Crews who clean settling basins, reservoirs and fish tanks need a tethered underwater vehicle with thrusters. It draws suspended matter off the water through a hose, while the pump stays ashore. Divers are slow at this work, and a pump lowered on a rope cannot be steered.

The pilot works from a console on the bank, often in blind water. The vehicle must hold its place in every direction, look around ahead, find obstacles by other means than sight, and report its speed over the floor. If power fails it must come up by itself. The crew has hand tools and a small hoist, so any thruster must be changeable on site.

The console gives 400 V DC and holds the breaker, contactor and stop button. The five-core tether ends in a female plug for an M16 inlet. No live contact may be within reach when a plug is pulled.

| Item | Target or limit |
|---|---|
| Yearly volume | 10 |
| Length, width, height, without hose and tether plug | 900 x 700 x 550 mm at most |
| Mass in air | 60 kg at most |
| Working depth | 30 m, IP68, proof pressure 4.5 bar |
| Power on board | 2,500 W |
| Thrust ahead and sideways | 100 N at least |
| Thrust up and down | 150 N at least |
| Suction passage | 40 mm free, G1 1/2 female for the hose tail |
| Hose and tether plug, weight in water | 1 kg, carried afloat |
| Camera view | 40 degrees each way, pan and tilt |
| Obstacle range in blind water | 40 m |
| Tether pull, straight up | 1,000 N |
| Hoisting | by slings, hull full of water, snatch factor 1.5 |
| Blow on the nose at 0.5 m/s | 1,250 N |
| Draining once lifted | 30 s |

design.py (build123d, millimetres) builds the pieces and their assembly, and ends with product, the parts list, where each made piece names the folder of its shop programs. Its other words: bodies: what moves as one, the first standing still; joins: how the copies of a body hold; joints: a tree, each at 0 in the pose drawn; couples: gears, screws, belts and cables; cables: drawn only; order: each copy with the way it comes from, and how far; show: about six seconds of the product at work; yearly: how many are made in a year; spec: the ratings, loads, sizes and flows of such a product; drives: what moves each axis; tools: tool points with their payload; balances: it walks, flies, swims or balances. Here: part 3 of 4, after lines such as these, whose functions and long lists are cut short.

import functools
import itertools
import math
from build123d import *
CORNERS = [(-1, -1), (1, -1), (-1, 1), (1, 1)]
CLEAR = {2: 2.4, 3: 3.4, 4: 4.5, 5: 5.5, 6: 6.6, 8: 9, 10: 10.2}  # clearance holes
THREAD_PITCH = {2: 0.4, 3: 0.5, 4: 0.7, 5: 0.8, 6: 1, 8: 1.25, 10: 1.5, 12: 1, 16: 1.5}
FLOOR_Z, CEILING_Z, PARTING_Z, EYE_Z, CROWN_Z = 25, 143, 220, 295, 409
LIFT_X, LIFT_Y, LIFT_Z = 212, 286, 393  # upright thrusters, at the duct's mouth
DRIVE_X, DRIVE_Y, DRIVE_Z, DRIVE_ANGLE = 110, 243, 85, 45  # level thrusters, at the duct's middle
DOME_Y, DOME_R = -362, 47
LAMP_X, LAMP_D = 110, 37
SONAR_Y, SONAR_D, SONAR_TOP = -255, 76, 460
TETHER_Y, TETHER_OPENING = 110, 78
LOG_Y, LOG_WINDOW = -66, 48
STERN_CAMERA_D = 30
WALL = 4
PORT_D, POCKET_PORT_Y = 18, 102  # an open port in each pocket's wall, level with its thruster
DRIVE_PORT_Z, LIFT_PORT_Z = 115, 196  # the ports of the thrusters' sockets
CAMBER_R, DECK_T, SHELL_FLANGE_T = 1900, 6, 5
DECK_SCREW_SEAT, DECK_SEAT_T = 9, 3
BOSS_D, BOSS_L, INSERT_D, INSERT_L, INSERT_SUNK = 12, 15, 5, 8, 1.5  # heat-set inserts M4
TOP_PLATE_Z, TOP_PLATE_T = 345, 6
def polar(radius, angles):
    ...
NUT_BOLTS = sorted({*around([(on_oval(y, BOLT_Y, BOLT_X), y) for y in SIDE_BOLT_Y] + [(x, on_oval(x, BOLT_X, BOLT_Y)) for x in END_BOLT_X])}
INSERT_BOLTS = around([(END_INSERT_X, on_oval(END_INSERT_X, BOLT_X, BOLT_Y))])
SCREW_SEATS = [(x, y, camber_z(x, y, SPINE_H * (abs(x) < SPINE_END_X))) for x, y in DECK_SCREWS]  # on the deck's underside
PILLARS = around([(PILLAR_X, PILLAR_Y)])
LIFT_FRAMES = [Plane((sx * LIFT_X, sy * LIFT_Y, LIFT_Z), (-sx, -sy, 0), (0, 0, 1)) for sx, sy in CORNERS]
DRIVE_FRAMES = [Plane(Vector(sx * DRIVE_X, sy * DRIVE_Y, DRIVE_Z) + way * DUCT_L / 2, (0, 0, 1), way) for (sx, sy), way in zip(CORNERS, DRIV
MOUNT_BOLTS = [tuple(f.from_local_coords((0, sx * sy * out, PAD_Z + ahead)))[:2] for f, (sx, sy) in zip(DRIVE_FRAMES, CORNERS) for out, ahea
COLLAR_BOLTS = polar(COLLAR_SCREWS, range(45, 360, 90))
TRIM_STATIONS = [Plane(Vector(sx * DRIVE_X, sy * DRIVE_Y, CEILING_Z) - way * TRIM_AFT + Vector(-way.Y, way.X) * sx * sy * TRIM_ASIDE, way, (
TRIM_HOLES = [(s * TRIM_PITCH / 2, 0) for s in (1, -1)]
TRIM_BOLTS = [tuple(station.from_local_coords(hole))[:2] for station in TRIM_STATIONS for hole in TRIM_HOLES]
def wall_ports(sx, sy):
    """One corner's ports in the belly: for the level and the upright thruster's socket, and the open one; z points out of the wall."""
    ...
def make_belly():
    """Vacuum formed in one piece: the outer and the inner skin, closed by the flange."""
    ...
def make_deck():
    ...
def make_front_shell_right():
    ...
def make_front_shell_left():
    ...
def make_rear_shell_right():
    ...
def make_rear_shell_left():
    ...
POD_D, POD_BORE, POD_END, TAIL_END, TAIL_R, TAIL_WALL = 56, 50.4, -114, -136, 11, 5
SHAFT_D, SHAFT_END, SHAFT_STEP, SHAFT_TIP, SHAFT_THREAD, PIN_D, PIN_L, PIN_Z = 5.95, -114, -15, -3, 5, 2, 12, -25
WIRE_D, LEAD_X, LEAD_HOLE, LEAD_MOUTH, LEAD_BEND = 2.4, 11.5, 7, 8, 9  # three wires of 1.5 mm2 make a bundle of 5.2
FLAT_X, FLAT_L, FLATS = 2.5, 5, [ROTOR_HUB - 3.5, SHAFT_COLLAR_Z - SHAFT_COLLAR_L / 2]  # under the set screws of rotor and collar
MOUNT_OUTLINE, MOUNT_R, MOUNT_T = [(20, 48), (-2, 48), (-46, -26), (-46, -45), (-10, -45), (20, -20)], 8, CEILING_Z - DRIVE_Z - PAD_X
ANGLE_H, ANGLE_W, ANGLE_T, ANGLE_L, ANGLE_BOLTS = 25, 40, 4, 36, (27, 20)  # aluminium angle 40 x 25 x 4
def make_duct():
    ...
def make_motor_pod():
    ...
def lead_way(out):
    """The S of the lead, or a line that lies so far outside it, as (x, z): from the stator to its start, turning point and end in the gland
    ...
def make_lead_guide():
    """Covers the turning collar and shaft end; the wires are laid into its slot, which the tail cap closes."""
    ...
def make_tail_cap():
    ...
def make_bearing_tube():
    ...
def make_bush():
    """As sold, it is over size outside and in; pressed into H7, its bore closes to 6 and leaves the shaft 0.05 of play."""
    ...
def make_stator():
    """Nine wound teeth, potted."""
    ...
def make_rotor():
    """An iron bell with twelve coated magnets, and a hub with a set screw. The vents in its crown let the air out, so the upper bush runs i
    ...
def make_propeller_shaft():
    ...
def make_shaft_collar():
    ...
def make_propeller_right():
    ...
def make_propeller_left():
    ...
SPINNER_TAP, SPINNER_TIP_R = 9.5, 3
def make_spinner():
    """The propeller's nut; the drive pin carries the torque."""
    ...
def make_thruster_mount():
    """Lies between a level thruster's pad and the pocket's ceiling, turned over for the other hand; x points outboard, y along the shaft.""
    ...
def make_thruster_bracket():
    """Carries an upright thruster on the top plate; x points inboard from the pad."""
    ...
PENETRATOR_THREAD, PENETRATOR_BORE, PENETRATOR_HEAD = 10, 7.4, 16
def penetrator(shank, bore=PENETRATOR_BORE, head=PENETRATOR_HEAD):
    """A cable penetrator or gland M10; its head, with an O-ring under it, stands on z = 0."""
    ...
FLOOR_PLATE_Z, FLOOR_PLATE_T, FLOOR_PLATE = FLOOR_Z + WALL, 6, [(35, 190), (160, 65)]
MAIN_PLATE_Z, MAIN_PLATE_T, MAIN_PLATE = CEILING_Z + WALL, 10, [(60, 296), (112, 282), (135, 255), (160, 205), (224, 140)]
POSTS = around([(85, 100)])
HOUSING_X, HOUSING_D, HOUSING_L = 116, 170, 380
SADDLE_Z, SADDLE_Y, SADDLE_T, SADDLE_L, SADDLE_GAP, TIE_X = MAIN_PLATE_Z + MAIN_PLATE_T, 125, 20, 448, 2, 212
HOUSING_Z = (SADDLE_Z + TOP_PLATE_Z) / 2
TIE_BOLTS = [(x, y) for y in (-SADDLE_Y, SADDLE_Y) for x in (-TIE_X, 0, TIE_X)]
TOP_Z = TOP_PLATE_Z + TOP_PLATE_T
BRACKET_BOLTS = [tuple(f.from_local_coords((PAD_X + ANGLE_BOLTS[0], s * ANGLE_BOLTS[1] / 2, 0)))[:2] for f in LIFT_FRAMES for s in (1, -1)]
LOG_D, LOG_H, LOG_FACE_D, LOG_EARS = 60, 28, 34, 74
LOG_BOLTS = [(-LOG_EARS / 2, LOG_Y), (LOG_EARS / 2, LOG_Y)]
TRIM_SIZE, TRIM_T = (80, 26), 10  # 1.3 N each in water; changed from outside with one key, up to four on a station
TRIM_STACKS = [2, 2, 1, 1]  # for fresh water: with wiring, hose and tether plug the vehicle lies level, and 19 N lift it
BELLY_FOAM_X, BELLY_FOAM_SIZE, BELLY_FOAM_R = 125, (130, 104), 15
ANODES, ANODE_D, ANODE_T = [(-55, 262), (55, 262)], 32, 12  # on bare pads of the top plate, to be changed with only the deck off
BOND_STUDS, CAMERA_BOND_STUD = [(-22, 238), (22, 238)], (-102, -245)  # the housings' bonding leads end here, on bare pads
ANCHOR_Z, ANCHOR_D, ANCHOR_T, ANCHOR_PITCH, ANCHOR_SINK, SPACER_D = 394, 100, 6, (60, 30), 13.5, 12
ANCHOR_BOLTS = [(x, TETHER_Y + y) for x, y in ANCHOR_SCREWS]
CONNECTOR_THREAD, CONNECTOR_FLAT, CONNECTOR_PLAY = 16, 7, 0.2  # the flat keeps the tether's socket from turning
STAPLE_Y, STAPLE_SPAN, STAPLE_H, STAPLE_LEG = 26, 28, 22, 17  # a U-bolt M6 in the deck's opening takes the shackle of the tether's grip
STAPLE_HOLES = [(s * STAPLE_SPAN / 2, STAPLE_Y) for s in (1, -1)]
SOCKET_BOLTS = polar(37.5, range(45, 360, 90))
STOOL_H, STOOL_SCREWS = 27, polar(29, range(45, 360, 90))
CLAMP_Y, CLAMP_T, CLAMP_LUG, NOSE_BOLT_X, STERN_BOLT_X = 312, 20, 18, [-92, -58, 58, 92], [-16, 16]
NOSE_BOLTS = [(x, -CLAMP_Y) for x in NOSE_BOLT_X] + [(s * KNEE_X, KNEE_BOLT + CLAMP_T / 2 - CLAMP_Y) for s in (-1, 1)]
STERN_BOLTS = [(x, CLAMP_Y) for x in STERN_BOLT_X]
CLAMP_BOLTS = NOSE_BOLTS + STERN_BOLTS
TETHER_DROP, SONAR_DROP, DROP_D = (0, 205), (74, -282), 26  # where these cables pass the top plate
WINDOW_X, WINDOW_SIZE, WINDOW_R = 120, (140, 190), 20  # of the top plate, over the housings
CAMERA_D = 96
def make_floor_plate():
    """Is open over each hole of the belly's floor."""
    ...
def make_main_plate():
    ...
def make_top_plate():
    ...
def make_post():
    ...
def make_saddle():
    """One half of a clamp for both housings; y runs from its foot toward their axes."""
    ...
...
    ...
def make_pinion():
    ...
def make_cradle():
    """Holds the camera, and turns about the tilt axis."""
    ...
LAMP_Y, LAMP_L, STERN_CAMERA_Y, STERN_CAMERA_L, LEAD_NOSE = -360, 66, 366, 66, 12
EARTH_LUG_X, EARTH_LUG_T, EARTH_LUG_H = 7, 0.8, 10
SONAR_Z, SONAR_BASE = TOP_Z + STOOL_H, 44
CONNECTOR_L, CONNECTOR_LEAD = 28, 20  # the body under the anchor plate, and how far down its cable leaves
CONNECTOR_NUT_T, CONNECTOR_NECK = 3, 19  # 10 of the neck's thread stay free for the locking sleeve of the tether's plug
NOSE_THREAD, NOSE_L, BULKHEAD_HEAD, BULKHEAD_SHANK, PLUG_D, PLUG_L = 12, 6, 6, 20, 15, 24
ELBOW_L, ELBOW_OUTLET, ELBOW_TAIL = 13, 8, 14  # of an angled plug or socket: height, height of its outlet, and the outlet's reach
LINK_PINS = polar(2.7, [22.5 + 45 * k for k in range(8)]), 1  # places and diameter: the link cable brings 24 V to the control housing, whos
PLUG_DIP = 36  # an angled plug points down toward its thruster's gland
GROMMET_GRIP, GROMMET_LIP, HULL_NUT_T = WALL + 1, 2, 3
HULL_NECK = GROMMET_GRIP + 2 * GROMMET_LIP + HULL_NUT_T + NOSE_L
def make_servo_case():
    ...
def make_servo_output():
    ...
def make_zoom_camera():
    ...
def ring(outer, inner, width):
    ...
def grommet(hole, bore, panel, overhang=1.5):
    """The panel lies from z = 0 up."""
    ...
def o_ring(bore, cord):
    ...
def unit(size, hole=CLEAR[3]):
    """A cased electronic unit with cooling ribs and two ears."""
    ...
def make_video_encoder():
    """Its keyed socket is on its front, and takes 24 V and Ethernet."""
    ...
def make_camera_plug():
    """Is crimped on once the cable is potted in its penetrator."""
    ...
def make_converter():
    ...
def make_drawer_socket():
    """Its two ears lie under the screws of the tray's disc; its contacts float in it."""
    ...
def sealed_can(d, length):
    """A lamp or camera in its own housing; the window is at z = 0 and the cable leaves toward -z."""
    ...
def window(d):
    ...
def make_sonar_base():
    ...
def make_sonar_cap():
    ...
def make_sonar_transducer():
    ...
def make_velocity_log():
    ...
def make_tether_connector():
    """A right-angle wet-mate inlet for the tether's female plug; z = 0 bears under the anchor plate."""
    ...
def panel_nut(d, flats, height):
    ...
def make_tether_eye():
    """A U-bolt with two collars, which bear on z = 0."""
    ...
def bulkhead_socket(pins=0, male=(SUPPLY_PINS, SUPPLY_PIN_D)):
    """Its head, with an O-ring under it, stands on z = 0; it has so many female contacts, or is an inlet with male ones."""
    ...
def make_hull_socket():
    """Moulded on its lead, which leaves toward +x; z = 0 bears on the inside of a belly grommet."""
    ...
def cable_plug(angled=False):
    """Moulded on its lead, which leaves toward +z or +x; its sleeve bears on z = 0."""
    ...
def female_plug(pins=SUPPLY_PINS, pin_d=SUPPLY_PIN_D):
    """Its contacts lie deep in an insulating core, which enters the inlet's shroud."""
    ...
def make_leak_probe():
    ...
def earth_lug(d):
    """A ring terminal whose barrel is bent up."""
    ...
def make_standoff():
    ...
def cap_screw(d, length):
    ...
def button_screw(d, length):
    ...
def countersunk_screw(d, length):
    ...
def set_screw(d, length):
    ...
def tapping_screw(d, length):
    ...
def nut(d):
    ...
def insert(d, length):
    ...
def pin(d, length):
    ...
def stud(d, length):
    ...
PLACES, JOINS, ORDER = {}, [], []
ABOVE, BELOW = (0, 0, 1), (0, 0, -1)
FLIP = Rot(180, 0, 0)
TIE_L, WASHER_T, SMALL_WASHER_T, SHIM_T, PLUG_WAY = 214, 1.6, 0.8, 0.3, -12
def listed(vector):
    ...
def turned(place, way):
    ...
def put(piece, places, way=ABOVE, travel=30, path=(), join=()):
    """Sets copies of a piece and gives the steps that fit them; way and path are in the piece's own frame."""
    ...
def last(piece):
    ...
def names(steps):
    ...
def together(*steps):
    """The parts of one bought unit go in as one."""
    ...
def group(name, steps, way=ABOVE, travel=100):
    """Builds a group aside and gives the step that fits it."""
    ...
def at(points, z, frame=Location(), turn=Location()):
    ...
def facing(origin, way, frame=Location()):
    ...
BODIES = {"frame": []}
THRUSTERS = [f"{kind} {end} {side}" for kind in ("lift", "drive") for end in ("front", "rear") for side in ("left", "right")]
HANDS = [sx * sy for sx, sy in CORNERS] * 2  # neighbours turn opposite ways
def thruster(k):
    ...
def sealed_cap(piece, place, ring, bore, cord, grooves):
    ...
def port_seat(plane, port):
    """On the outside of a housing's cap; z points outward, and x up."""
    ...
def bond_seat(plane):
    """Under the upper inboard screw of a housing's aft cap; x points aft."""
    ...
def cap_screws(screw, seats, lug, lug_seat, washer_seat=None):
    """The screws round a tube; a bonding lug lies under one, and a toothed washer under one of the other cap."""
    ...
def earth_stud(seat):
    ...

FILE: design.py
def housing(name, plane, fittings, units):
    """fittings: what stands in each port of the cap."""
    frame = plane.location
    near = frame * Plane((0, -CAP_FLOOR, 0), (-1, 0, 0), (0, 1, 0)).location
    far = frame * Plane((0, HOUSING_L - CAP_FLOOR, 0), (1, 0, 0), (0, -1, 0)).location
    seals = ("Housing O-ring", HOUSING_BORE, CAP_CORD, CAP_GROOVES)
    inside = sealed_cap("Penetrator cap", near, *seals)
    for port, fitting in enumerate(fittings):
        inside += put(fitting, [port_seat(plane, port)])
    inside += put("Penetrator nut", at(PORTS, CAP_FLOOR, near))
    if plane is POWER:
        inside += earth_stud(near * Pos(*EARTH_STUD, CAP_FLOOR))
    inside += put("Leak probe", [near * Pos(0, LEAK_V, CAP_SPIGOT)], join=("Penetrator cap", "glue"))
    inside += put(name.capitalize() + " tray", [frame], (0, 1, 0))
    inside += put("Cap screw M4x10", at(FOOT_SCREWS, CAP_FLOOR + TRAY_T, near))
    for piece in units:
        size, spots = UNITS[piece]
        for side, u, w in spots:
            seat = frame * (Pos(u, w, TRAY_T) if side > 0 else Pos(u, w, 0) * Rot(0, 180, 0))
            inside += put(piece, [seat])
            inside += put("Cap screw M3x5", at([(0, s * (size[1] / 2 + EAR_OUT)) for s in (1, -1)], EAR_T, seat))
    inside += put("Tray grommet", at(TRAY_WAYS if plane is CONTROL else [BUS_WAY], 0, frame), travel=12)
    if plane is CONTROL:
        board = frame * Pos(0, BOARD_Y, TRAY_T + STANDOFF_L)
        inside += put("Standoff", at(BOARD_HOLES, -STANDOFF_L, board))
        inside += put("Control board", [board])
        inside += put("Cap screw M3x5", at(BOARD_HOLES, BOARD_T, board))
    disc = near * Pos(0, 0, CAP_FLOOR + TRAY_L)
    inside += put("Tray disc", [disc])
    inside += put("Leak probe", [disc * Pos(0, LEAK_V) * FLIP], join=("Tray disc", "glue"))
    lid = sealed_cap("Blind cap", far, *seals)
    if plane is CONTROL:
        inside += put("Counterweight", [disc * Pos(0, 0, DISC_T)]) + put("Cap screw M4x30", at(DISC_SCREWS, DISC_T + COUNTERWEIGHT_T, disc), travel=40)
    else:
        inside += put("Drawer socket", [disc * Pos(0, 0, DISC_T)]) + put("Button screw M4x12", at(DISC_SCREWS, DISC_T + EAR_T, disc))
        lid += put("Converter", [far * Pos(0, 0, CAP_FLOOR)])
        lid += put("Cap screw M4x12", at(CONVERTER_SCREWS, CAP_FLOOR + 5, far), travel=50)
    steps = put("Housing tube", [near])
    steps += group(name + " chassis", inside, turned(near, BELOW), HOUSING_L)
    steps += group(name + " lid", lid, turned(far, BELOW), 60)
    seats = [cap * p.location for cap in (near, far) for p in radial(HOUSING_D / 2, CAP_SCREW_Z, CAP_SCREW_ANGLES)]
    steps += cap_screws("Button screw M4x10", seats, "Earth lug", bond_seat(plane), Pos(0, 2 * CAP_SCREW_Z - HOUSING_L) * bond_seat(plane))
    return group(name + " housing", steps, ABOVE, 300)


def servo(plane, **way):
    steps = together(put("Servo case", [plane], **way), put("Servo output", [plane], **way))
    return steps + put("Tapping screw 2.2x6.5", at([(x, 0) for x in SERVO_EARS], -1.5, plane.location, FLIP), travel=10)


def pivot_bearing(plane):
    return together(*[put(f"Bearing {side} ring", [EYE * plane.location], travel=10) for side in ("outer", "inner")])


def pivot_screw(plane):
    seat = EYE * plane.location * Pos(0, 0, PIVOT_W)
    return put("Shim", [seat]) + put("Tapping screw 2.9x9.5", [seat * Pos(0, 0, SHIM_T)])


def gimbal():
    """The camera's pan and tilt head, on the cap of its housing."""
    eye = lambda plane: Plane(EYE * plane.location)
    forward = (0, -1, 0)
    head = put("Cradle", [EYE]) + put("Zoom camera", [EYE])
    head += put("Cap screw M2x6", at(BLOCK_SCREWS, -BLOCK / 2 - CRADLE_T, EYE, FLIP))
    yoke = put("Yoke", [EYE]) + group("camera head", head, forward, 50) + pivot_bearing(PIVOTS[2])
    JOINS.append([last("Bearing outer ring"), "Yoke-1", "glue"])
    tilt_screw = pivot_screw(PIVOTS[2])
    tilt_servo = servo(eye(TILT_SERVO), way=BELOW)
    JOINS.append([last("Servo output"), "Cradle-1", "glue"])
    BODIES["camera"] = names(head + tilt_screw) + [last("Bearing inner ring"), last("Servo output")]
    BODIES["yoke"] = ["Yoke-1", last("Bearing outer ring"), last("Servo case"), *names(tilt_servo[1:])]
    cap = CAMERA.location * Pos(0, 0, CAMERA_L) * Rot(0, 180, 0)
    steps = sealed_cap("Camera cap", cap, "Camera O-ring", CAMERA_BORE, CAMERA_CORD, CAMERA_GROOVES)
    steps += put("Penetrator", at([CAMERA_PORT], -CAMERA_CAP_FLANGE, cap, FLIP)) + put("Vent plug", at([CAMERA_VENT], -CAMERA_CAP_FLANGE, cap, FLIP))
    steps += put("Camera frame", [EYE], forward)
    steps += put("Cap screw M3x10", at(FRAME_SCREWS, CAMERA_SPIGOT + FRAME_T, cap))
    steps += put("Leak probe", [EYE * Pos(0, CAMERA_LEAK_Y, SHELF_Z[0] - SHELF_T) * FLIP], join=("Camera frame", "glue"))
    steps += put("Video encoder", [eye(ENCODER)], path=[(0, 0, FRAME_T + 2), (0, 70, 0)])
    steps += put("Cap screw M2x6", at(ENCODER_SCREWS, CAMERA_SPIGOT + EAR_T, cap))
    steps += put("Camera plug", at([(ENCODER_SOCKET, 0)], ENCODER_SIZE[2] - ENCODER_SOCKET_DEPTH, eye(ENCODER).location), travel=8, join=("Video encoder", "press"))
    steps += put("Pinion", [eye(PAN_SERVO).location * Pos(0, 0, PAN_SERVO.origin.Z - GEAR_Z - GEAR_T)], (0, 1, 0), 40)
    steps += servo(eye(PAN_SERVO), path=[(0, 0, -12), (0, 40, 0)])
    JOINS.append([last("Servo output"), "Pinion-1", "glue"])
    BODIES["pan pinion"] = ["Pinion-1", last("Servo output")]
    steps += group("camera yoke", yoke + tilt_screw + tilt_servo, forward, 60)
    for plane in PIVOTS[:2]:
        steps += pivot_bearing(plane)
        JOINS.append([last("Bearing outer ring"), "Camera frame-1", "glue"])
        screws = pivot_screw(plane)
        BODIES["yoke"] += [last("Bearing inner ring"), *names(screws)]
        steps += screws
    return group("gimbal", steps, (0, 1, 0), 160)


def pinch(clamp, x, d):
    side = math.copysign(1, x)
    seats = [facing((x + s * CLAMP_LUG / 2, pinch_y(d), CLAMP_T / 2), (s, 0, 0), clamp) for s in (side, -side)]
    screw_seat, nut_seat = (seat * Pos(0, 0, SMALL_WASHER_T) for seat in seats)
    return put("Washer M4", seats, travel=10) + put("Cap screw M4x25", [screw_seat]) + put("Lock nut M4", [nut_seat], travel=10)


def hanger(piece, y, bolts):
    clamp = Plane((0, y + CLAMP_T / 2, EYE_Z), (1, 0, 0), (0, -1, 0)).location
    return clamp, put(piece, [clamp]) + put("Insert M5", at(bolts, TOP_PLATE_Z), join=(piece, "press"))


CAMERA_SEATS = [CAMERA.location * p.location for p in radial(CAMERA_D / 2, CAMERA_L - CAMERA_SCREW_Z, CAMERA_SCREW_ANGLES)]
BOND_SEATS = at(BOND_STUDS, TOP_Z, turn=Rot(0, 0, -90))
CAMERA_BOND_SEAT = Pos(*CAMERA_BOND_STUD, TOP_PLATE_Z) * Rot(0, 180, 0)


def nose():
    """The camera housing and the lamps in their bracket."""
    face = CAMERA.location
    clamp, steps = hanger("Nose bracket", -CLAMP_Y, NOSE_BOLTS)
    tube = put("Camera tube", [face]) + put("Camera pin", at([CAMERA_PIN], CAMERA_FLANGE_T - CAMERA_PIN_IN, face), BELOW, 20, join=("Camera tube", "press"))
    tube += put("Dome O-ring", [face * Pos(0, 0, DOME_GROOVE[1] - CAMERA_CORD / 2)], BELOW)
    tube += put("Dome", [face * FLIP]) + put("Dome ring", [face * Pos(0, 0, -DOME_RING_T)], BELOW, 80)
    tube += put("Cap screw M3x16", at(DOME_SCREWS, -DOME_RING_T, face, FLIP))
    steps += group("camera housing", tube, (0, -1, 0), 100) + gimbal()
    steps += cap_screws("Button screw M3x10", CAMERA_SEATS, "Small earth lug", CAMERA_SEATS[0])
    JOINS.append(["Camera tube-1", "Nose bracket-1", "clamp"])
    for x in (-LAMP_X, LAMP_X):
        place = [facing((x, LAMP_Y, EYE_Z), (0, -1, 0))]
        steps += together(put("Lamp", place, travel=90, join=("Nose bracket", "clamp")), put("Lamp window", place))
    steps += [step for ring in NOSE_RINGS for step in pinch(clamp, *ring)]
    return group("nose", steps, BELOW)


def stern():
    clamp, steps = hanger("Stern bracket", CLAMP_Y, STERN_BOLTS)
    place = [facing((0, STERN_CAMERA_Y, EYE_Z), (0, 1, 0))]
    steps += together(put("Stern camera", place, travel=110, join=("Stern bracket", "clamp")), put("Stern camera window", place))
    return group("stern", steps + pinch(clamp, *STERN_RINGS[0]), BELOW)


def top_frame():
    steps = put("Top plate", [Pos(0, 0, TOP_PLATE_Z)])
    steps += put("Plate grommet", at([TETHER_DROP, SONAR_DROP], TOP_PLATE_Z))
    steps += put("Deck pillar", at(PILLARS, TOP_Z)) + put("Button screw M8x25", at(PILLARS, TOP_PLATE_Z, turn=FLIP))
    steps += put("Anode", at(ANODES, TOP_Z)) + put("Washer M6", at(ANODES, TOP_Z + ANODE_T))
    steps += put("Cap screw M6x20", at(ANODES, TOP_Z + ANODE_T + WASHER_T))
    steps += put("Sonar stool", [Pos(0, SONAR_Y, TOP_Z)])
    head = [Pos(0, SONAR_Y, SONAR_Z + SONAR_BASE)]
    steps += together(put("Sonar base", [Pos(0, SONAR_Y, SONAR_Z)]), put("Sonar transducer", head), put("Sonar cap", head))
    steps += put("Cap screw M3x40", at(STOOL_SCREWS, TOP_PLATE_Z, Pos(0, SONAR_Y), FLIP), travel=50)
    steps += nose() + stern() + put("Cap screw M5x16", at(CLAMP_BOLTS, TOP_Z)) + earth_stud(CAMERA_BOND_SEAT)
    steps += put("Spine foam", at([(0, -SPINE_FOAM_Y), (0, SPINE_FOAM_Y)], TOP_PLATE_Z - SPINE_FOAM_H), BELOW, join=("Top plate", "glue"))
    return group("top frame", steps, ABOVE, 250)


def deck_float():
    steps = put("Deck foam", [Pos(0, 0, TOP_Z)], join=("Top plate", "glue"))
    steps += put("Window foam", at([(-WINDOW_X, 0), (WINDOW_X, 0)], TOP_PLATE_Z), BELOW, join=("Deck foam", "glue"))
    return group("deck float", steps, ABOVE, 120)

def tether_anchor():
    place = Pos(0, TETHER_Y, ANCHOR_Z)
    plate = put("Anchor plate", [place]) + put("Tether connector", [place], BELOW) + put("Connector nut", [place * Pos(0, 0, ANCHOR_T)])
    plate += put("Tether eye", [place * Pos(0, STAPLE_Y, ANCHOR_T)])
    plate += put("Washer M6", at(STAPLE_HOLES, 0, place, FLIP)) + put("Lock nut M6", at(STAPLE_HOLES, -WASHER_T, place, FLIP))
    steps = put("Anchor spacer", at(ANCHOR_BOLTS, TOP_Z), travel=70) + group("anchor", plate)
    return steps + put("Countersunk screw M6x55", at(ANCHOR_BOLTS, ANCHOR_Z + ANCHOR_T), travel=70)


def suction_line():
    line = put("Suction pipe", [Pos(0, 0, PIPE_Z)]) + put("Hose socket", [Pos(0, 0, TOP_PLATE_Z)], travel=70, join=("Suction pipe", "glue"))
    steps = group("suction line", line, ABOVE, 460) + put("Washer M6", at(SOCKET_BOLTS, TOP_Z + SOCKET_FLANGE_T), travel=70)
    return steps + put("Cap screw M6x20", at(SOCKET_BOLTS, TOP_Z + SOCKET_FLANGE_T + WASHER_T), travel=80)


def lower_frame():
    floor = FLOOR_PLATE_Z + FLOOR_PLATE_T
    plate = put("Floor plate", [Pos(0, 0, FLOOR_PLATE_Z)]) + put("Post", at(POSTS, floor))
    plate += put("Countersunk screw M8x20", at(POSTS, FLOOR_PLATE_Z, turn=FLIP))
    collar = put("Port collar", [Location()]) + put("Collar O-ring", [Pos(0, 0, COLLAR_GROOVE_Z + COLLAR_CORD / 2)])
    steps = group("floor", plate, ABOVE, 220) + group("collar", collar, BELOW, 30)
    steps += put("Cap screw M4x25", at(COLLAR_BOLTS, COLLAR_SEAT, turn=FLIP), travel=45)
    steps += put("Velocity log", [Pos(0, LOG_Y, floor)]) + put("Cap screw M4x8", at(LOG_BOLTS, floor + 4))
    steps += put("Main plate", [Pos(0, 0, MAIN_PLATE_Z)], travel=100) + put("Button screw M8x25", at(POSTS, SADDLE_Z))
    steps += put("Belly foam", at([(-BELLY_FOAM_X, 0), (BELLY_FOAM_X, 0)], floor), travel=200, join=("Floor plate", "glue"))
    return steps + put("Tie rod", at(TIE_BOLTS, MAIN_PLATE_Z + 1 + TIE_L))


def hull_seat(corner, lift):
    """On the inner lip of a belly grommet; z points out of the wall, and x along the lead of the socket."""
    sx, sy = corner
    port = wall_ports(sx, sy)[lift]
    along = port.y_dir * math.copysign(1, -sx * port.y_dir.X)
    return Plane(port.offset(-(WALL + GROMMET_GRIP) / 2 - GROMMET_LIP).origin, along, port.z_dir).location


HULL_SEATS = [hull_seat(corner, lift) for lift in (True, False) for corner in CORNERS]
HULL_PLUGS = [seat * Pos(0, 0, HULL_NECK - NOSE_L) * Rot(0, 0, 180 + PLUG_DIP * hand) for seat, hand in zip(HULL_SEATS, HANDS)]


def hull_sockets():
    """Each thruster's lead unplugs outside the belly."""
    steps = put("Belly grommet", [seat * Pos(0, 0, GROMMET_LIP) for seat in HULL_SEATS], travel=15)
    steps += put("Hull socket", HULL_SEATS, BELOW, HULL_NECK + 1)
    return steps + put("Hull nut", [plug * Pos(0, 0, -HULL_NUT_T) for plug in HULL_PLUGS], travel=12)


def cap_plugs(plane, fittings):
    """The plugs come in over the belly's rim."""
    steps = []
    for port, fitting in enumerate(fittings):
        if fitting.endswith("socket"):
            path = [(0, 0, PLUG_L + 2), (PLUG_WAY - PORTS[port][1], 0, 0), (0, 0, 150)]
            steps += put(fitting.replace("socket", "plug"), [port_seat(plane, port) * Pos(0, 0, BULKHEAD_HEAD)], path=path)
    return steps


def trim():
    steps = []
    for station, count in zip(TRIM_STATIONS, TRIM_STACKS):
        steps += [step for k in range(count) for step in put("Trim weight", [station.offset(k * TRIM_T)], travel=130)]
        steps += put(f"Cap screw M6x{count * TRIM_T + 15}", at(TRIM_HOLES, count * TRIM_T, station.location), travel=130)
    return steps


def shell(end, sign):
    steps = put(f"{end} shell right", [Location()]) + put(f"{end} shell left", [Location()], (-1, 0, 0), join=(f"{end} shell right", "glue"))
    for side, sx in (("left", -1), ("right", 1)):
        seats = [Pos(x, y, z - INSERT_SUNK) for x, y, z in SCREW_SEATS if x * sx > 0 and y * sign > 0]
        seats += [Pos(x, y, PARTING_Z) * FLIP for x, y in INSERT_BOLTS if x * sx > 0 and y * sign > 0]
        steps += put("Insert M4", seats, join=(f"{end} shell {side}", "press"))
    return group(end.lower() + " shell", steps, (0, sign, 0), 450)


POWER_FITTINGS = ["Motor socket"] * 8 + ["Signal socket", "Supply socket", "Vent plug"]
CONTROL_FITTINGS = ["Signal socket"] * 2 + ["Link socket", "Depth sensor"] + ["Signal socket"] * 3 + ["Blank plug", "Vent plug", "Blank plug", "Signal socket"]
SADDLES = (-SADDLE_Y, SADDLE_Y)

STEPS = put("Belly", [Location()])
STEPS += hull_sockets() + lower_frame()
LIFT_STEPS = [step for k in range(4) for step in thruster(k)]
DRIVE_STEPS = [step for k in range(4, 8) for step in thruster(k)]
STEPS += put("Saddle", [Plane((0, y + SADDLE_T / 2, SADDLE_Z), (1, 0, 0), (0, -1, 0)) for y in SADDLES], (0, 1, 0), 220)
STEPS += housing("power", POWER, POWER_FITTINGS, POWER_UNITS) + housing("control", CONTROL, CONTROL_FITTINGS, CONTROL_UNITS)
STEPS += put("Saddle", [Plane((0, y - SADDLE_T / 2, TOP_PLATE_Z), (1, 0, 0), (0, 1, 0)) for y in SADDLES], (0, -1, 0), 150)
for k in (-0.5, 0.5, 1.5):
    for s in (1, -1):
        STEPS += put("Foam arch", [Plane((0, s * k * ARCH[0], SADDLE_Z), (s, 0, 0), (0, -s, 0))], (0, 1, 0), 220)
        JOINS.append([last("Foam arch"), f"Housing tube-{1 + (s > 0)}", "glue"])
for sx, sy in CORNERS:
    y = sy * (SADDLE_Y + SADDLE_T / 2 + END_ARCH[0] / 2) + sx * END_ARCH[0] / 2
    STEPS += put("End arch", [Plane((0, y, SADDLE_Z), (sx, 0, 0), (0, -sx, 0))], (0, 1, 0), 220)
    JOINS.append([last("End arch"), f"Housing tube-{1 + (sx > 0)}", "glue"])
STEPS += top_frame()
STEPS += put("Washer M6", at(TIE_BOLTS, TOP_Z)) + put("Lock nut M6", at(TIE_BOLTS, TOP_Z + WASHER_T), travel=12)
STEPS += suction_line()
STEPS += deck_float()
STEPS += put("Crown foam", [Pos(0, 0, TOP_Z + FLOAT_T)], travel=100, join=("Deck foam", "glue"))
STEPS += tether_anchor() + [step for seat in BOND_SEATS for step in earth_stud(seat)]
STEPS += cap_plugs(POWER, POWER_FITTINGS) + cap_plugs(CONTROL, CONTROL_FITTINGS)
STEPS += shell("Front", -1) + shell("Rear", 1)
STEPS += put("Button screw M4x16", at(NUT_BOLTS, PARTING_Z - WALL, turn=FLIP), travel=18)
for x, y in NUT_BOLTS:
    out = (math.copysign(60, x), 0, 0) if abs(y) < LIFT_Y else (0, math.copysign(60, y), 0)
    STEPS += put("Lock nut M4", [Pos(x, y, PARTING_Z + SHELL_FLANGE_T)], path=[(0, 0, 8), out])
STEPS += put("Button screw M4x12", at(INSERT_BOLTS, PARTING_Z - WALL, turn=FLIP), travel=14)
STEPS += LIFT_STEPS + put("Cap screw M5x10", at(BRACKET_BOLTS, TOP_Z + ANGLE_T)) + put("Motor plug", HULL_PLUGS[:4], travel=10)
STEPS += put("Deck", [Location()], travel=120)
STEPS += put("Button screw M4x12", [Pos(x, y, z + DECK_SEAT_T) for x, y, z in SCREW_SEATS])
STEPS += DRIVE_STEPS + put("Cap screw M6x20", at(MOUNT_BOLTS, CEILING_Z - MOUNT_T, turn=FLIP), travel=130) + put("Angled plug", HULL_PLUGS[4:], travel=10)
ORDER += STEPS + trim()
BODIES["sonar"] = ["Sonar transducer-1"]


# Cable routes
def cable(d, *corners, frame=Location(), finish="black rubber", radius=None, ends_on="frame"):
    """A cable from corner to corner, bent at each with a radius of 3.2 d or the one given; its far end moves with the body ends_on."""
    points = [(frame * Pos(corner)).position for corner in corners]
    ways = [(b - a).normalized() for a, b in zip(points, points[1:])]
    through = [(points[0], ways[0])]
    for corner, a, b in zip(points[1:], ways, ways[1:]):
        leg = (radius or 3.2 * d) * math.tan(math.radians(a.get_angle(b)) / 2)
        through += [(corner - a * leg, a), (corner + b * leg, b)]
    return {"d": d, "finish": finish, "through": [["frame", listed(p), listed(way)] for p, way in through] + [[ends_on, listed(points[-1]), listed(ways[-1])]]}


def local(plane, *points):
    return [tuple(plane.from_local_coords(point)) for point in points]


def on(place, *points):
    return [tuple((place * Pos(point)).position) for point in points]


def to_plug(plane, port, out):
    """From a corner that lies so far outside the cap, to the tail of a port's plug."""
    u, v = PORTS[port]
    return local(plane, (u, -out, v), (u, -PLUG_TAIL, v))


def from_socket(port):
    """A socket's end inside the housing."""
    u, v = PORTS[port]
    return u, SOCKET_END, v


PLUG_TAIL, SOCKET_END = CAP_FLOOR + CAP_FLANGE + BULKHEAD_HEAD + PLUG_L, BULKHEAD_SHANK - CAP_FLOOR - CAP_FLANGE
LANES = [64, 72, 80, 88]  # how far behind the power housing's cap the thruster cables cross
RISERS = [-33, -19, 19, 33]
RISER_Y, RACEWAY_LOW, RACEWAY_HIGH, RACEWAY_RUN = 226, 178, 324, 32
GLAND_SEAL = (0, 0, TAIL_END - 4)
LAMP_LOOP_X, LAMP_LOOP_Y, LAMP_LOOP_Z = 145, -265, 255  # the right lamp faces its socket: a loop in its lead lets the plug draw off


def phase_wire(frame, out, y, colour):
    """One core of a thruster's lead, from the stator's potting through the guide to the end of the jacket, in the gland."""
    points, ways = lead_way(out)
    through = zip([*points, (out, GLAND_SEAL[2])], [*ways, ways[-1]])
    return {"d": WIRE_D, "finish": f"{colour} rubber", "through": [["frame", listed(frame.from_local_coords((x, y, z))), turned(frame.location, (u, 0, w))] for (x, z), (u, w) in through]}


def thruster_cables():
    cores = list(zip(polar(WIRE_D / math.sqrt(3), (60, 180, 300)), ("blue", "green", "white")))
    cables = [phase_wire(frame, *spot, colour) for frame in LIFT_FRAMES + DRIVE_FRAMES for spot, colour in cores]
    for frame, plug in zip(LIFT_FRAMES, HULL_PLUGS):  # each thruster's own lead
        cables.append(cable(6, *local(frame, GLAND_SEAL, (0, 0, LIFT_PORT_Z - LIFT_Z)), *on(plug, (0, 0, PLUG_L))))
    for frame, plug in zip(DRIVE_FRAMES, HULL_PLUGS[4:]):
        cables.append(cable(6, *local(frame, GLAND_SEAL, (0, 0, TAIL_END - 29)), *on(plug, (ELBOW_TAIL, 0, ELBOW_OUTLET))))
    for k, n in enumerate((0, 3, 1, 2)):  # from the hull sockets to the power housing
        sy, lane = CORNERS[k][1], INNER_L / 2 + LANES[n]
        route = on(HULL_SEATS[4 + k], (ELBOW_TAIL, 0, -ELBOW_OUTLET), (ELBOW_TAIL + 32, 0, -ELBOW_OUTLET))
        keel = DRIVE_Z + 12 * (sy < 0)
        route += [(RISERS[n], sy * 57, keel), (RISERS[n], lane, keel), (RISERS[n], lane, HOUSING_Z + MIDDLE_ROW)]
        cables.append(cable(6, *route, *to_plug(POWER, 4 + n, LANES[n])))
    for k, n in enumerate((0, 2, 1, 3)):
        (sx, sy), lane = CORNERS[k], INNER_L / 2 + LANES[n]
        x = sx * (RACEWAY_RUN if sy < 0 else 48)
        route = on(HULL_SEATS[k], (ELBOW_TAIL, 0, -ELBOW_OUTLET), (ELBOW_TAIL + 14, 0, -ELBOW_OUTLET))
        route += [(x, -RISER_Y, RACEWAY_LOW)] * (sy < 0) + [(x, RISER_Y, RACEWAY_LOW), (x, RISER_Y, 245), (x, lane, HOUSING_Z + TOP_ROW)]
        cables.append(cable(6, *route, *to_plug(POWER, n, LANES[n])))
    return cables


def hull_cables():
    low, middle, lead = HOUSING_Z + LOW_ROW, HOUSING_Z + MIDDLE_ROW, ANCHOR_Z - CONNECTOR_LEAD
    lamp, loop, port = LAMP_Y + LAMP_L + LEAD_NOSE, DOME_Y + CABLE_LOOP_Y, EYE_Z + CAMERA_PORT[1]
    camera = on(EYE * ENCODER.location, (ENCODER_SOCKET, 0, ENCODER_SIZE[2] - ENCODER_SOCKET_DEPTH + CAMERA_PLUG[2]))
    lamp_plug = to_plug(CONTROL, 1, 61)
    return [
        cable(7, (0, TETHER_Y + 20, lead), (*TETHER_DROP, lead), (*TETHER_DROP, low), (0, 292, low), *to_plug(POWER, 9, 106), finish="yellow rubber"),
        cable(7, *to_plug(POWER, 8, 98)[::-1], (-44, 284, low), (-44, 284, RACEWAY_HIGH), (RACEWAY_RUN, 200, RACEWAY_HIGH), (RACEWAY_RUN, -200, RACEWAY_HIGH), (85, -254, RACEWAY_HIGH), *to_plug(CONTROL, 2, 68)),
        cable(5, (-LAMP_X, lamp, EYE_Z), (-LAMP_X, -262, EYE_Z), (-70, -266, 238), (58, -266, 238), *to_plug(CONTROL, 0, 62)),
        cable(5, (LAMP_X, lamp, EYE_Z), (LAMP_X, LAMP_LOOP_Y, EYE_Z), (LAMP_LOOP_X, LAMP_LOOP_Y, EYE_Z), (LAMP_LOOP_X, LAMP_LOOP_Y, LAMP_LOOP_Z), (*lamp_plug[0][:2], LAMP_LOOP_Z), *lamp_plug),
        cable(5, *camera, (0, loop, EYE_Z + ENCODER_SOCKET), (0, loop, port), (0, -207, port), (0, -207, middle), (0, -247, middle), *to_plug(CONTROL, 4, 61)),
        cable(5, (0, STERN_CAMERA_Y - STERN_CAMERA_L - LEAD_NOSE, EYE_Z), (0, 280, EYE_Z), (-10, 264, 310), (-RACEWAY_RUN, 205, 312), (-RACEWAY_RUN, 170, RACEWAY_HIGH), (-RACEWAY_RUN, -212, RACEWAY_HIGH), (-RACEWAY_RUN, -212, 222), (-RACEWAY_RUN, -256, 222), *to_plug(CONTROL, 5, 70)),
        cable(5, (0, SONAR_Y, SONAR_Z), (0, SONAR_Y, 360), (44, SONAR_Y, 360), (*SONAR_DROP, 372), (*SONAR_DROP, middle), *to_plug(CONTROL, 6, 96)),
        cable(5, (0, LOG_Y, FLOOR_PLATE_Z + FLOOR_PLATE_T + LOG_H + LEAD_NOSE), (0, LOG_Y, 115), (22, -100, 115), (22, -262, 115), (22, -262, low), *to_plug(CONTROL, 10, 64)),
    ]


def bonding_leads():
    """From each pressure housing to the top plate, which carries the anodes."""
    lead = functools.partial(cable, 3, finish="green rubber")
    barrel = lambda seat, run: on(seat, (EARTH_LUG_X, 0, EARTH_LUG_H), (EARTH_LUG_X, 0, EARTH_LUG_H + run))
    leads = [lead(*barrel(CAMERA_SEATS[0], 9), (-80, CAMERA_BOND_STUD[1], 320), *barrel(CAMERA_BOND_SEAT, 15)[::-1])]
    for side, plane, seat in zip((-1, 1), (POWER, CONTROL), BOND_SEATS):
        drop = (6 * side, TETHER_DROP[1] + 2)
        leads.append(lead(*barrel(bond_seat(plane), 20), (*drop, 332), (*drop, 376), *barrel(seat, 15)[::-1]))
    return leads


BOARD_WIRE, PLUG_IN = TRAY_T + STANDOFF_L + BOARD_T + 3.4, 7  # a lead's height over the tray, and how far it reaches into its socket
BOARD_NEAR, BOARD_FAR = (BOARD_Y + s * (BOARD_SIZE[1] / 2 - PLUG_IN) for s in (-1, 1))


def to_board(port, plug):
    return [from_socket(port), (COLUMNS[port], 25, TOP_ROW), (NEAR_PLUGS[plug], 62, BOARD_WIRE), (NEAR_PLUGS[plug], BOARD_NEAR, BOARD_WIRE)]


def to_branch(port, plug):
    """A wet unit's 24 V, from the board down through the tray to its socket, where it lies under the data pairs."""
    (u, y, v), outer = from_socket(port), abs(plug) > BRANCH_WAY[0]
    x, beside = math.copysign(BRANCH_WAY[0] + (outer - 0.5) * BRANCH_WIRE, plug), v - (5 + BRANCH_WIRE) / 2
    return [(plug, BOARD_NEAR, BOARD_WIRE), (plug, BOARD_NEAR - 14, BOARD_WIRE), (x, BRANCH_WAY[1], BOARD_WIRE), (x, BRANCH_WAY[1], beside - 10), (u, 22, beside), (u, y, beside)]


def housing_cables():
    power = functools.partial(cable, frame=POWER.location, finish="red rubber")
    control = functools.partial(cable, frame=CONTROL.location, finish="grey rubber")
    drawer, wire = TRAY_L + DISC_T, BOARD_WIRE
    near_probe, far_probe = CAP_SPIGOT - CAP_FLOOR + LEAK_SIZE[2], TRAY_L - LEAK_SIZE[2]
    switch, modem, attitude, serial = FAR_PLUGS.values()
    link = LOW_COLUMNS[0]
    (_, length, height), blocks = UNITS["Fuse block"]
    upper, lower = ((BUS_WAY[0], w + length / 2, TRAY_T * (side > 0) + side * height / 2) for side, _, w in blocks)
    return [
        *[power(6, from_socket(n), (u, 25, TOP_ROW), (u, 75, 13), (u, 102, 13)) for n, u in enumerate(COLUMNS)],
        *[power(6, from_socket(n), (u, 25, MIDDLE_ROW), (u, 55, -10), (u, 82, -10)) for n, u in enumerate(COLUMNS, 4)],
        *[power(4, (u, 148, 12), (u, 191, 12)) for u in COLUMNS],
        *[power(4, (u, 128, -10), (u, 173, -10)) for u in COLUMNS],
        power(7, from_socket(9), (0, 253, LOW_ROW), finish="yellow rubber"),
        power(5, (link, SOCKET_END, LOW_ROW + 1), (link, 253, LOW_ROW + 1)),
        power(8, (20, 235, 20), (20, 255, 20), (20, 280, 30), (20, drawer, 30)),
        power(8, (42, 217, -16), (42, 240, -16), (26, 287, -34), (26, drawer, -34)),
        power(6, (0, 283, -34), (0, drawer, -34)),
        power(4, (-20, 217, -15), (-20, 253, -15)),
        power(3, lower, (*BUS_WAY, lower[2]), (*BUS_WAY, upper[2]), upper, finish="grey rubber"),
        power(3, (-EARTH_STUD[0] - EARTH_LUG_X, EARTH_LUG_H, EARTH_STUD[1]), (-EARTH_STUD[0] - EARTH_LUG_X, 120, EARTH_STUD[1]), (14, 180, EARTH_STUD[1]), (14, 253, EARTH_STUD[1]), finish="green rubber"),
        *[lead(2, (4, far_probe, LEAK_V), (4, near_probe, LEAK_V)) for lead in (power, control)],
        power(2, (-4, near_probe, LEAK_V), (-4, 45, LEAK_V), (link, 45, LOW_ROW - 3.5), (link, SOCKET_END, LOW_ROW - 3.5)),
        control(2, (-4, near_probe, LEAK_V), (-4, 36, LEAK_V), (*TRAY_WAYS[0], LEAK_V), (*TRAY_WAYS[0], wire), (NEAR_PLUGS["leak probe"], BOARD_NEAR, wire)),
        *[control(d, *to_board(port, plug)) for port, (d, plug) in enumerate([(5, "left lamp"), (5, "right lamp"), (7, "link"), (3, "depth sensor")])],
        *[control(5, from_socket(n), (u, 30, MIDDLE_ROW), (u, 70, -12), (u, 100, -12)) for n, u in enumerate(COLUMNS[:3], 4)],
        *[control(BRANCH_WIRE, *to_branch(*branch)) for branch in WET_BRANCHES.values()],
        control(5, from_socket(10), (LOW_COLUMNS[2], 195, LOW_ROW), (LOW_COLUMNS[2], 195, -20)),
        control(3, (switch, BOARD_FAR, wire), (*TRAY_WAYS[1], wire), (*TRAY_WAYS[1], -12), (TRAY_WAYS[1][0], 150, -12)),
        control(3, (serial, BOARD_FAR, wire), (*TRAY_WAYS[2], wire), (*TRAY_WAYS[2], -12), (TRAY_WAYS[2][0], 205, -12), (35, 205, -12)),
        control(3, (modem, BOARD_FAR, wire), (modem, 192, wire)),
        control(3, (attitude, BOARD_FAR, wire), (attitude, 176, wire), (attitude, 188, 32), (attitude, 240, 32), (8, 272, 32), (8, 272, 16)),
        control(3, (-25, 242, 14), (-25, 255, 14), (*TRAY_WAYS[3], 14), (*TRAY_WAYS[3], -34), (TRAY_WAYS[3][0], 135, -34), (TRAY_WAYS[3][0], 135, -22)),
        control(3, (20, 180, -10), (20, 150, -10)),
    ]


def camera_cables():
    """Supply, signal and ground from the video encoder to the pan servo, the tilt servo and the camera; they hang free between their ends."""
    y, probe_z = FRAME_Y - ENCODER_SIZE[2], SHELF_Z[0] - SHELF_T - LEAK_SIZE[2] / 2
    probe = cable(FINE_WIRE, (LEAK_SIZE[0] / 2, CAMERA_LEAK_Y, probe_z), (14.5, CAMERA_LEAK_Y, probe_z), (14.5, CAMERA_LEAK_Y, -ENCODER_SIZE[0] / 2), frame=EYE)
    cores = [("red", -FINE_PITCH), ("yellow", 0), ("black", FINE_PITCH)]
    pan = [
        {"d": FINE_WIRE, "finish": f"{colour} rubber", "through": [["frame", listed(EYE.position + (*end, -12 + dz)), [0, -1, 0]] for end in ((11, y), (2, PINION_Y + 15))]}
        for colour, dz in cores
    ]

    def slack(body, runs, turns, end, z):
        """Runs along y at each x of runs, and crosses to the next at each y of turns."""
        corners = [(x, stop) for x, stops in zip(runs, itertools.pairwise((y, *turns, end))) for stop in stops]
        return [cable(FINE_WIRE, *corners, frame=EYE * Pos(0, 0, z + dz), finish=f"{colour} rubber", radius=SLACK_R, ends_on=body) for colour, dz in cores]

    return [probe, *pan, *slack("yoke", SERVO_FOLD_X, SERVO_FOLD_Y, SERVO_SIZE[1] / 2, 0), *slack("camera", (*CAMERA_BOW_X, 0), CAMERA_BOW_Y, BLOCK_Y[1], CAMERA_LEAD_Z)]


def copies(piece, shape):
    return [place * shape for place in PLACES[piece]]


if __name__ == "__main__":
    assembly = Compound(children=[
        *copies("Belly", make_belly()),  # Belly
        *copies("Deck", make_deck()),  # Deck
        *copies("Front shell right", make_front_shell_right()),  # Front shell right
        *copies("Front shell left", make_front_shell_left()),  # Front shell left
        *copies("Rear shell right", make_rear_shell_right()),  # Rear shell right
        *copies("Rear shell left", make_rear_shell_left()),  # Rear shell left
        *copies("Duct", make_duct()),  # Duct
        *copies("Motor pod", make_motor_pod()),  # Motor pod
        *copies("Tail cap", make_tail_cap()),  # Tail cap
        *copies("Lead guide", make_lead_guide()),  # Lead guide
        *copies("Bearing tube", make_bearing_tube()),  # Bearing tube
        *copies("Propeller shaft", make_propeller_shaft()),  # Propeller shaft
        *copies("Shaft collar", make_shaft_collar()),  # Shaft collar
        *copies("Propeller right", make_propeller_right()),  # Propeller right
        *copies("Propeller left", make_propeller_left()),  # Propeller left
        *copies("Spinner", make_spinner()),  # Spinner
        *copies("Thruster mount", make_thruster_mount()),  # Thruster mount
        *copies("Thruster bracket", make_thruster_bracket()),  # Thruster bracket
        *copies("Floor plate", make_floor_plate()),  # Floor plate
        *copies("Main plate", make_main_plate()),  # Main plate
        *copies("Top plate", make_top_plate()),  # Top plate
        *copies("Post", make_post()),  # Post
        *copies("Saddle", make_saddle()),  # Saddle
        *copies("Trim weight", make_trim_weight()),  # Trim weight
        *copies("Deck pillar", make_deck_pillar()),  # Deck pillar
        *copies("Anchor plate", make_anchor_plate()),  # Anchor plate
        *copies("Anchor spacer", make_anchor_spacer()),  # Anchor spacer
        *copies("Sonar stool", make_sonar_stool()),  # Sonar stool
        *copies("Nose bracket", make_nose_bracket()),  # Nose bracket
        *copies("Stern bracket", make_stern_bracket()),  # Stern bracket
        *copies("Foam arch", make_foam_arch()),  # Foam arch
        *copies("End arch", make_end_arch()),  # End arch
        *copies("Belly foam", make_belly_foam()),  # Belly foam
        *copies("Spine foam", make_spine_foam()),  # Spine foam
        *copies("Window foam", make_window_foam()),  # Window foam
        *copies("Deck foam", make_deck_foam()),  # Deck foam
        *copies("Crown foam", make_crown_foam()),  # Crown foam
        *copies("Port collar", make_port_collar()),  # Port collar
        *copies("Suction pipe", make_suction_pipe()),  # Suction pipe
        *copies("Hose socket", make_hose_socket()),  # Hose socket
        *copies("Housing tube", make_housing_tube()),  # Housing tube
        *copies("Penetrator cap", make_penetrator_cap()),  # Penetrator cap
        *copies("Blind cap", make_blind_cap()),  # Blind cap
        *copies("Power tray", make_power_tray()),  # Power tray
        *copies("Control tray", make_control_tray()),  # Control tray
        *copies("Tray disc", make_tray_disc()),  # Tray disc
        *copies("Counterweight", make_counterweight()),  # Counterweight
        *copies("Control board", make_control_board()),  # Control board
        *copies("Camera tube", make_camera_tube()),  # Camera tube
        *copies("Camera cap", make_camera_cap()),  # Camera cap
        *copies("Dome ring", make_dome_ring()),  # Dome ring
        *copies("Camera frame", make_camera_frame()),  # Camera frame
        *copies("Yoke", make_yoke()),  # Yoke
        *copies("Pinion", make_pinion()),  # Pinion
        *copies("Cradle", make_cradle()),  # Cradle
        *copies("Stator", make_stator()),  # Stator
        *copies("Rotor", make_rotor()),  # Rotor
        *copies("Bush", make_bush()),  # Bush
        *copies("Dome", make_dome()),  # Dome
        *copies("Zoom camera", make_zoom_camera()),  # Zoom camera
        *copies("Servo case", make_servo_case()),  # Servo case
        *copies("Servo output", make_servo_output()),  # Servo output
        *copies("Video encoder", make_video_encoder()),  # Video encoder
        *copies("Camera plug", make_camera_plug()),  # Camera plug
        *copies("Speed controller", unit(UNITS["Speed controller"][0])),  # Speed controller
        *copies("Fuse block", unit(UNITS["Fuse block"][0])),  # Fuse block
        *copies("Tether junction", unit(UNITS["Tether junction"][0])),  # Tether junction
        *copies("Network switch", unit(UNITS["Network switch"][0])),  # Network switch
        *copies("Serial server", unit(UNITS["Serial server"][0])),  # Serial server
        *copies("Tether modem", unit(UNITS["Tether modem"][0])),  # Tether modem
        *copies("Attitude unit", unit(UNITS["Attitude unit"][0])),  # Attitude unit
        *copies("Converter", make_converter()),  # Converter
        *copies("Leak probe", make_leak_probe()),  # Leak probe
        *copies("Drawer socket", make_drawer_socket()),  # Drawer socket
        *copies("Earth lug", earth_lug(4)),  # Earth lug
        *copies("Small earth lug", earth_lug(3)),  # Small earth lug
        *copies("Toothed washer", ring(8, 4.3, EARTH_LUG_T)),  # Toothed washer
        *copies("Lamp", sealed_can(LAMP_D, LAMP_L)),  # Lamp
        *copies("Lamp window", window(LAMP_D)),  # Lamp window
        *copies("Stern camera", sealed_can(STERN_CAMERA_D, STERN_CAMERA_L)),  # Stern camera
        *copies("Stern camera window", window(STERN_CAMERA_D)),  # Stern camera window
        *copies("Sonar base", make_sonar_base()),  # Sonar base
        *copies("Sonar cap", make_sonar_cap()),  # Sonar cap
        *copies("Sonar transducer", make_sonar_transducer()),  # Sonar transducer
        *copies("Velocity log", make_velocity_log()),  # Velocity log
        *copies("Tether connector", make_tether_connector()),  # Tether connector
        *copies("Connector nut", panel_nut(CONNECTOR_THREAD, 22, CONNECTOR_NUT_T)),  # Connector nut
        *copies("Tether eye", make_tether_eye()),  # Tether eye
        *copies("Motor socket", bulkhead_socket(3)),  # Motor socket
        *copies("Supply socket", bulkhead_socket()),  # Supply socket
        *copies("Link socket", bulkhead_socket(male=LINK_PINS)),  # Link socket
        *copies("Signal socket", bulkhead_socket(8)),  # Signal socket
        *copies("Hull socket", make_hull_socket()),  # Hull socket
        *copies("Hull nut", panel_nut(NOSE_THREAD, 19, HULL_NUT_T)),  # Hull nut
        *copies("Motor plug", cable_plug()),  # Motor plug

        *copies("Supply plug", female_plug()),  # Supply plug
        *copies("Link plug", female_plug(*LINK_PINS)),  # Link plug
        *copies("Signal plug", cable_plug()),  # Signal plug
        *copies("Angled plug", cable_plug(angled=True)),  # Angled plug
        *copies("Anode", ring(ANODE_D, CLEAR[6], ANODE_T)),  # Anode
        *copies("Penetrator", penetrator(20)),  # Penetrator
        *copies("Pod gland", penetrator(TAIL_WALL)),  # Pod gland
        *copies("Depth sensor", penetrator(20, 0, 20)),  # Depth sensor
        *copies("Vent plug", penetrator(20, 0, 14)),  # Vent plug
        *copies("Blank plug", penetrator(20, 0, 8)),  # Blank plug
        *copies("Penetrator nut", nut(10)),  # Penetrator nut
        *copies("Housing O-ring", o_ring(154, CAP_CORD)),  # Housing O-ring
        *copies("Camera O-ring", o_ring(83, CAMERA_CORD)),  # Camera O-ring
        *copies("Dome O-ring", o_ring(92, CAMERA_CORD)),  # Dome O-ring
        *copies("Collar O-ring", o_ring(49, COLLAR_CORD)),  # Collar O-ring
        *copies("Bearing outer ring", ring(PIVOT_D, 4.7, PIVOT_W)),  # Bearing outer ring
        *copies("Bearing inner ring", ring(4.3, 3, PIVOT_W)),  # Bearing inner ring
        *copies("Shim", ring(PIVOT_BOSS, 3, SHIM_T)),  # Shim
        *copies("Tray grommet", grommet(TRAY_WAY_D, 6, TRAY_T, 1)),  # Tray grommet
        *copies("Belly grommet", grommet(PORT_D, NOSE_THREAD, GROMMET_GRIP, 1)),  # Belly grommet
        *copies("Plate grommet", grommet(DROP_D, 18, TOP_PLATE_T)),  # Plate grommet
        *copies("Standoff", make_standoff()),  # Standoff
        *copies("Drive pin", pin(PIN_D, PIN_L)),  # Drive pin
        *copies("Camera pin", pin(CAMERA_PIN_D, CAMERA_PIN_L)),  # Camera pin
        *copies("Tie rod", stud(6, TIE_L)),  # Tie rod
        *copies("Insert M4", insert(4, INSERT_L)),  # Insert M4
        *copies("Insert M5", insert(5, 8)),  # Insert M5
        *copies("Washer M4", ring(9, 4.3, SMALL_WASHER_T)),  # Washer M4
        *copies("Washer M6", ring(12, 6.4, WASHER_T)),  # Washer M6
        *copies("Lock nut M4", nut(4)),  # Lock nut M4
        *copies("Lock nut M6", nut(6)),  # Lock nut M6
        *copies("Set screw M3x4", set_screw(3, 4)),  # Set screw M3x4
        *copies("Countersunk screw M6x55", countersunk_screw(6, 55)),  # Countersunk screw M6x55
        *copies("Countersunk screw M8x20", countersunk_screw(8, 20)),  # Countersunk screw M8x20
        *copies("Tapping screw 2.2x6.5", tapping_screw(2.2, 6.5)),  # Tapping screw 2.2x6.5
        *copies("Tapping screw 2.2x9.5", tapping_screw(2.2, 9.5)),  # Tapping screw 2.2x9.5
        *copies("Tapping screw 2.9x9.5", tapping_screw(2.9, 9.5)),  # Tapping screw 2.9x9.5
        *copies("Tapping screw 2.9x25", tapping_screw(2.9, 25)),  # Tapping screw 2.9x25
        *copies("Button screw M3x10", button_screw(3, 10)),  # Button screw M3x10
        *copies("Button screw M4x10", button_screw(4, 10)),  # Button screw M4x10
        *copies("Button screw M4x12", button_screw(4, 12)),  # Button screw M4x12
        *copies("Button screw M4x16", button_screw(4, 16)),  # Button screw M4x16
        *copies("Button screw M8x25", button_screw(8, 25)),  # Button screw M8x25
        *copies("Cap screw M2x6", cap_screw(2, 6)),  # Cap screw M2x6
        *copies("Cap screw M3x5", cap_screw(3, 5)),  # Cap screw M3x5
        *copies("Cap screw M3x10", cap_screw(3, 10)),  # Cap screw M3x10
        *copies("Cap screw M3x16", cap_screw(3, 16)),  # Cap screw M3x16
        *copies("Cap screw M3x40", cap_screw(3, 40)),  # Cap screw M3x40
        *copies("Cap screw M4x8", cap_screw(4, 8)),  # Cap screw M4x8
        *copies("Cap screw M4x10", cap_screw(4, 10)),  # Cap screw M4x10
        *copies("Cap screw M4x12", cap_screw(4, 12)),  # Cap screw M4x12
        *copies("Cap screw M4x25", cap_screw(4, 25)),  # Cap screw M4x25
        *copies("Cap screw M4x30", cap_screw(4, 30)),  # Cap screw M4x30
        *copies("Cap screw M5x10", cap_screw(5, 10)),  # Cap screw M5x10
        *copies("Cap screw M5x16", cap_screw(5, 16)),  # Cap screw M5x16
        *copies("Cap screw M6x20", cap_screw(6, 20)),  # Cap screw M6x20
        *copies("Cap screw M6x25", cap_screw(6, 25)),  # Cap screw M6x25
        *copies("Cap screw M6x35", cap_screw(6, 35)),  # Cap screw M6x35
    ])


def made(name, material, finish, **more):
    return {name: {"folder": name.lower().replace(" ", "_"), "material": material, "finish": finish, **more}}


def bought(name, sold_as, material, finish, grams, *threads):
    return {name: {"bought": sold_as, "material": material, "finish": finish, "grams": grams, **({"threads": list(threads)} if threads else {})}}


def thread(male, d, start, end):
    return {"male": male, "d": d, "pitch": THREAD_PITCH[d], "from": list(start), "to": list(end)}


def hinge(name, on, place, axis, **more):
    return {"name": name, "type": "hinge", "on": on, "moves": name, "at": listed(place), "axis": listed(axis), **more}


ALUMINIUM, STAINLESS = "aluminium 6061-T6", "stainless steel 316"
STANDARDS = {"Cap screw": "ISO4762", "Button screw": "ISO7380", "Countersunk screw": "ISO10642", "Set screw": "ISO4026", "Tapping screw": "TAPPING", "Lock nut": "ISO10511", "Washer": "ISO7089"}
STEEL = {"material": STAINLESS, "finish": "stainless steel"}
M10 = thread(True, PENETRATOR_THREAD, (0, 0, 0), (0, 0, -20))
NOSE = thread(True, NOSE_THREAD, (0, 0, BULKHEAD_HEAD + NOSE_L), (0, 0, BULKHEAD_HEAD))
SLEEVE = thread(False, NOSE_THREAD, (0, 0, 0), (0, 0, NOSE_L + 0.5))
WET_MATE = {"Motor": ("3 poles, 20 A", "female", "male"), "Supply": ("5 poles, 600 V 10 A", "male in a shroud", "female"), "Signal": ("8 poles, 5 A", "female", "male"), "Link": ("8 poles, 5 A", "male in a shroud", "female")}  # rating, socket, plug
SONAR = "scanning sonar 750 kHz, 0.75 to 50 m, with stepper motor, 24 V 5 W"
MOTOR = "frameless outrunner motor 36 x 50, potted for use in water, vented rotor, lead of 3 x 1.5 mm2, 9 slots, 12 magnets, 24 V 300 W"
SERVO = "micro servo, metal gears, 5 V, 0.2 N m"
LAMP = "subsea LED lamp 1500 lm, 24 V 15 W"
STERN_CAMERA = "subsea network camera, 24 V 3 W"
PAN_RATIO = YOKE_TEETH / PINION_TEETH


def thrust(lift=0, surge=0, yaw=0):
    """Turns of the propellers that heave the vehicle, drive it ahead and turn it."""
    turns = [lift] * 4 + [-sy * surge + sx * sy * yaw for sx, sy in CORNERS]
    return {name: 360 * hand * n for name, hand, n in zip(THRUSTERS, HANDS, turns)}


product = {
    "name": "Underwater suction ROV",
    "yearly": 10,
    "pieces": {
        **made("Belly", "ABS", "#7d9bcf plastic"),
        **made("Deck", "ABS", "#d9854f plastic"),
        **made("Front shell right", "PA12", "#93b5a8 paint"),
        **made("Front shell left", "PA12", "#93b5a8 paint"),
        **made("Rear shell right", "PA12", "#5f9fd4 paint"),
        **made("Rear shell left", "PA12", "#5f9fd4 paint"),
        **made("Duct", "PA12", "#d9787f paint"),
        **made("Motor pod", "PA12", "#5cb24e paint"),
        **made("Tail cap", ALUMINIUM, "#5cb24e anodised aluminium"),
        **made("Lead guide", "PA12", "grey plastic"),
        **made("Bearing tube", ALUMINIUM, "anodised aluminium"),
        **made("Propeller shaft", STAINLESS, "stainless steel", threads=[thread(True, SHAFT_THREAD, (0, 0, SHAFT_TIP), (0, 0, SHAFT_STEP + 2))]),
        **made("Shaft collar", STAINLESS, "stainless steel"),
        **made("Propeller right", "PA12", "#a9c85a paint"),
        **made("Propeller left", "PA12", "#a9c85a paint"),
        **made("Spinner", ALUMINIUM, "#e08a3c anodised aluminium", threads=[thread(False, SHAFT_THREAD, (0, 0, 0), (0, 0, SPINNER_TAP))]),
        **made("Thruster mount", ALUMINIUM, "anodised aluminium"),
        **made("Thruster bracket", ALUMINIUM, "black anodised aluminium"),
        **made("Floor plate", STAINLESS, "stainless steel"),
        **made("Main plate", ALUMINIUM, "anodised aluminium", threads=[thread(False, 6, (x, y, MAIN_PLATE_T), (x, y, 0)) for x, y in TIE_BOLTS + TRIM_BOLTS + MOUNT_BOLTS]),
        **made("Top plate", ALUMINIUM, "black anodised aluminium"),
        **made("Post", ALUMINIUM, "anodised aluminium"),
        **made("Saddle", "HDPE", "black plastic"),
        **made("Trim weight", STAINLESS, "stainless steel"),
        **made("Deck pillar", ALUMINIUM, "black anodised aluminium"),
        **made("Anchor plate", ALUMINIUM, "#6fb3cf anodised aluminium"),
        **made("Anchor spacer", ALUMINIUM, "anodised aluminium"),
        **made("Sonar stool", "PA12", "grey plastic"),
        **made("Nose bracket", "PA12", "grey plastic"),
        **made("Stern bracket", "PA12", "grey plastic"),
        **made("Foam arch", "foam", "#e8dcae plastic"),
        **made("End arch", "foam", "#e8dcae plastic"),
        **made("Belly foam", "foam", "#e8dcae plastic"),
        **made("Spine foam", "foam", "#e8dcae plastic"),
        **made("Window foam", "foam", "#e8dcae plastic"),
        **made("Deck foam", "foam", "#e8dcae plastic"),
        **made("Crown foam", "foam", "#e8dcae plastic"),
        **made("Port collar", "PVC", "#666677 plastic"),
        **made("Suction pipe", "PVC", "dark grey plastic"),
        **made("Hose socket", "PVC", "dark grey plastic"),
        **made("Housing tube", ALUMINIUM, "black anodised aluminium"),
        **made("Penetrator cap", ALUMINIUM, "anodised aluminium"),
        **made("Blind cap", ALUMINIUM, "anodised aluminium"),
        **made("Power tray", "aluminium 5052-H32", "aluminium"),
        **made("Control tray", "aluminium 5052-H32", "aluminium"),
        **made("Tray disc", "ABS V0", "white plastic"),
        **made("Counterweight", STAINLESS, "stainless steel"),
        **made("Control board", "FR4", "green"),
        **made("Camera tube", ALUMINIUM, "anodised aluminium"),
        **made("Camera cap", ALUMINIUM, "anodised aluminium"),
        **made("Dome ring", ALUMINIUM, "anodised aluminium"),
        **made("Camera frame", "PA12", "white plastic"),
        **made("Yoke", "PA12", "white plastic"),
        **made("Pinion", "PA12", "white plastic"),
        **made("Cradle", "PA12", "white plastic"),
        **bought("Stator", MOTOR, "laminated steel and copper in epoxy", "black plastic", 115),
        **bought("Rotor", MOTOR, "steel with neodymium magnets, coated", "blackened steel", 105, thread(False, 3, (7, 0, FLATS[0]), (3, 0, FLATS[0]))),
        **bought("Bush", "flanged plain bush 6 x 8 x 6, flange 12, plastic, for running in water; its bore is 6 E10 once it is pressed into H7", "filled PPS with solid lubricant", "dark grey plastic", 0.32),
        **bought("Dome", "acrylic dome port 94, wall 4, flange 104", "acrylic", "clear", 98),
        **bought("Zoom camera", "camera module with 10x optical zoom, 5 V 1.5 W", "aluminium and glass", "black plastic", 32, *[thread(False, 2, (x, y, -BLOCK / 2), (x, y, 4.5 - BLOCK / 2)) for x, y in BLOCK_SCREWS]),
        **bought("Servo case", SERVO, "ABS", "black plastic", 9),
        **bought("Servo output", SERVO, "brass", "brass", 1),
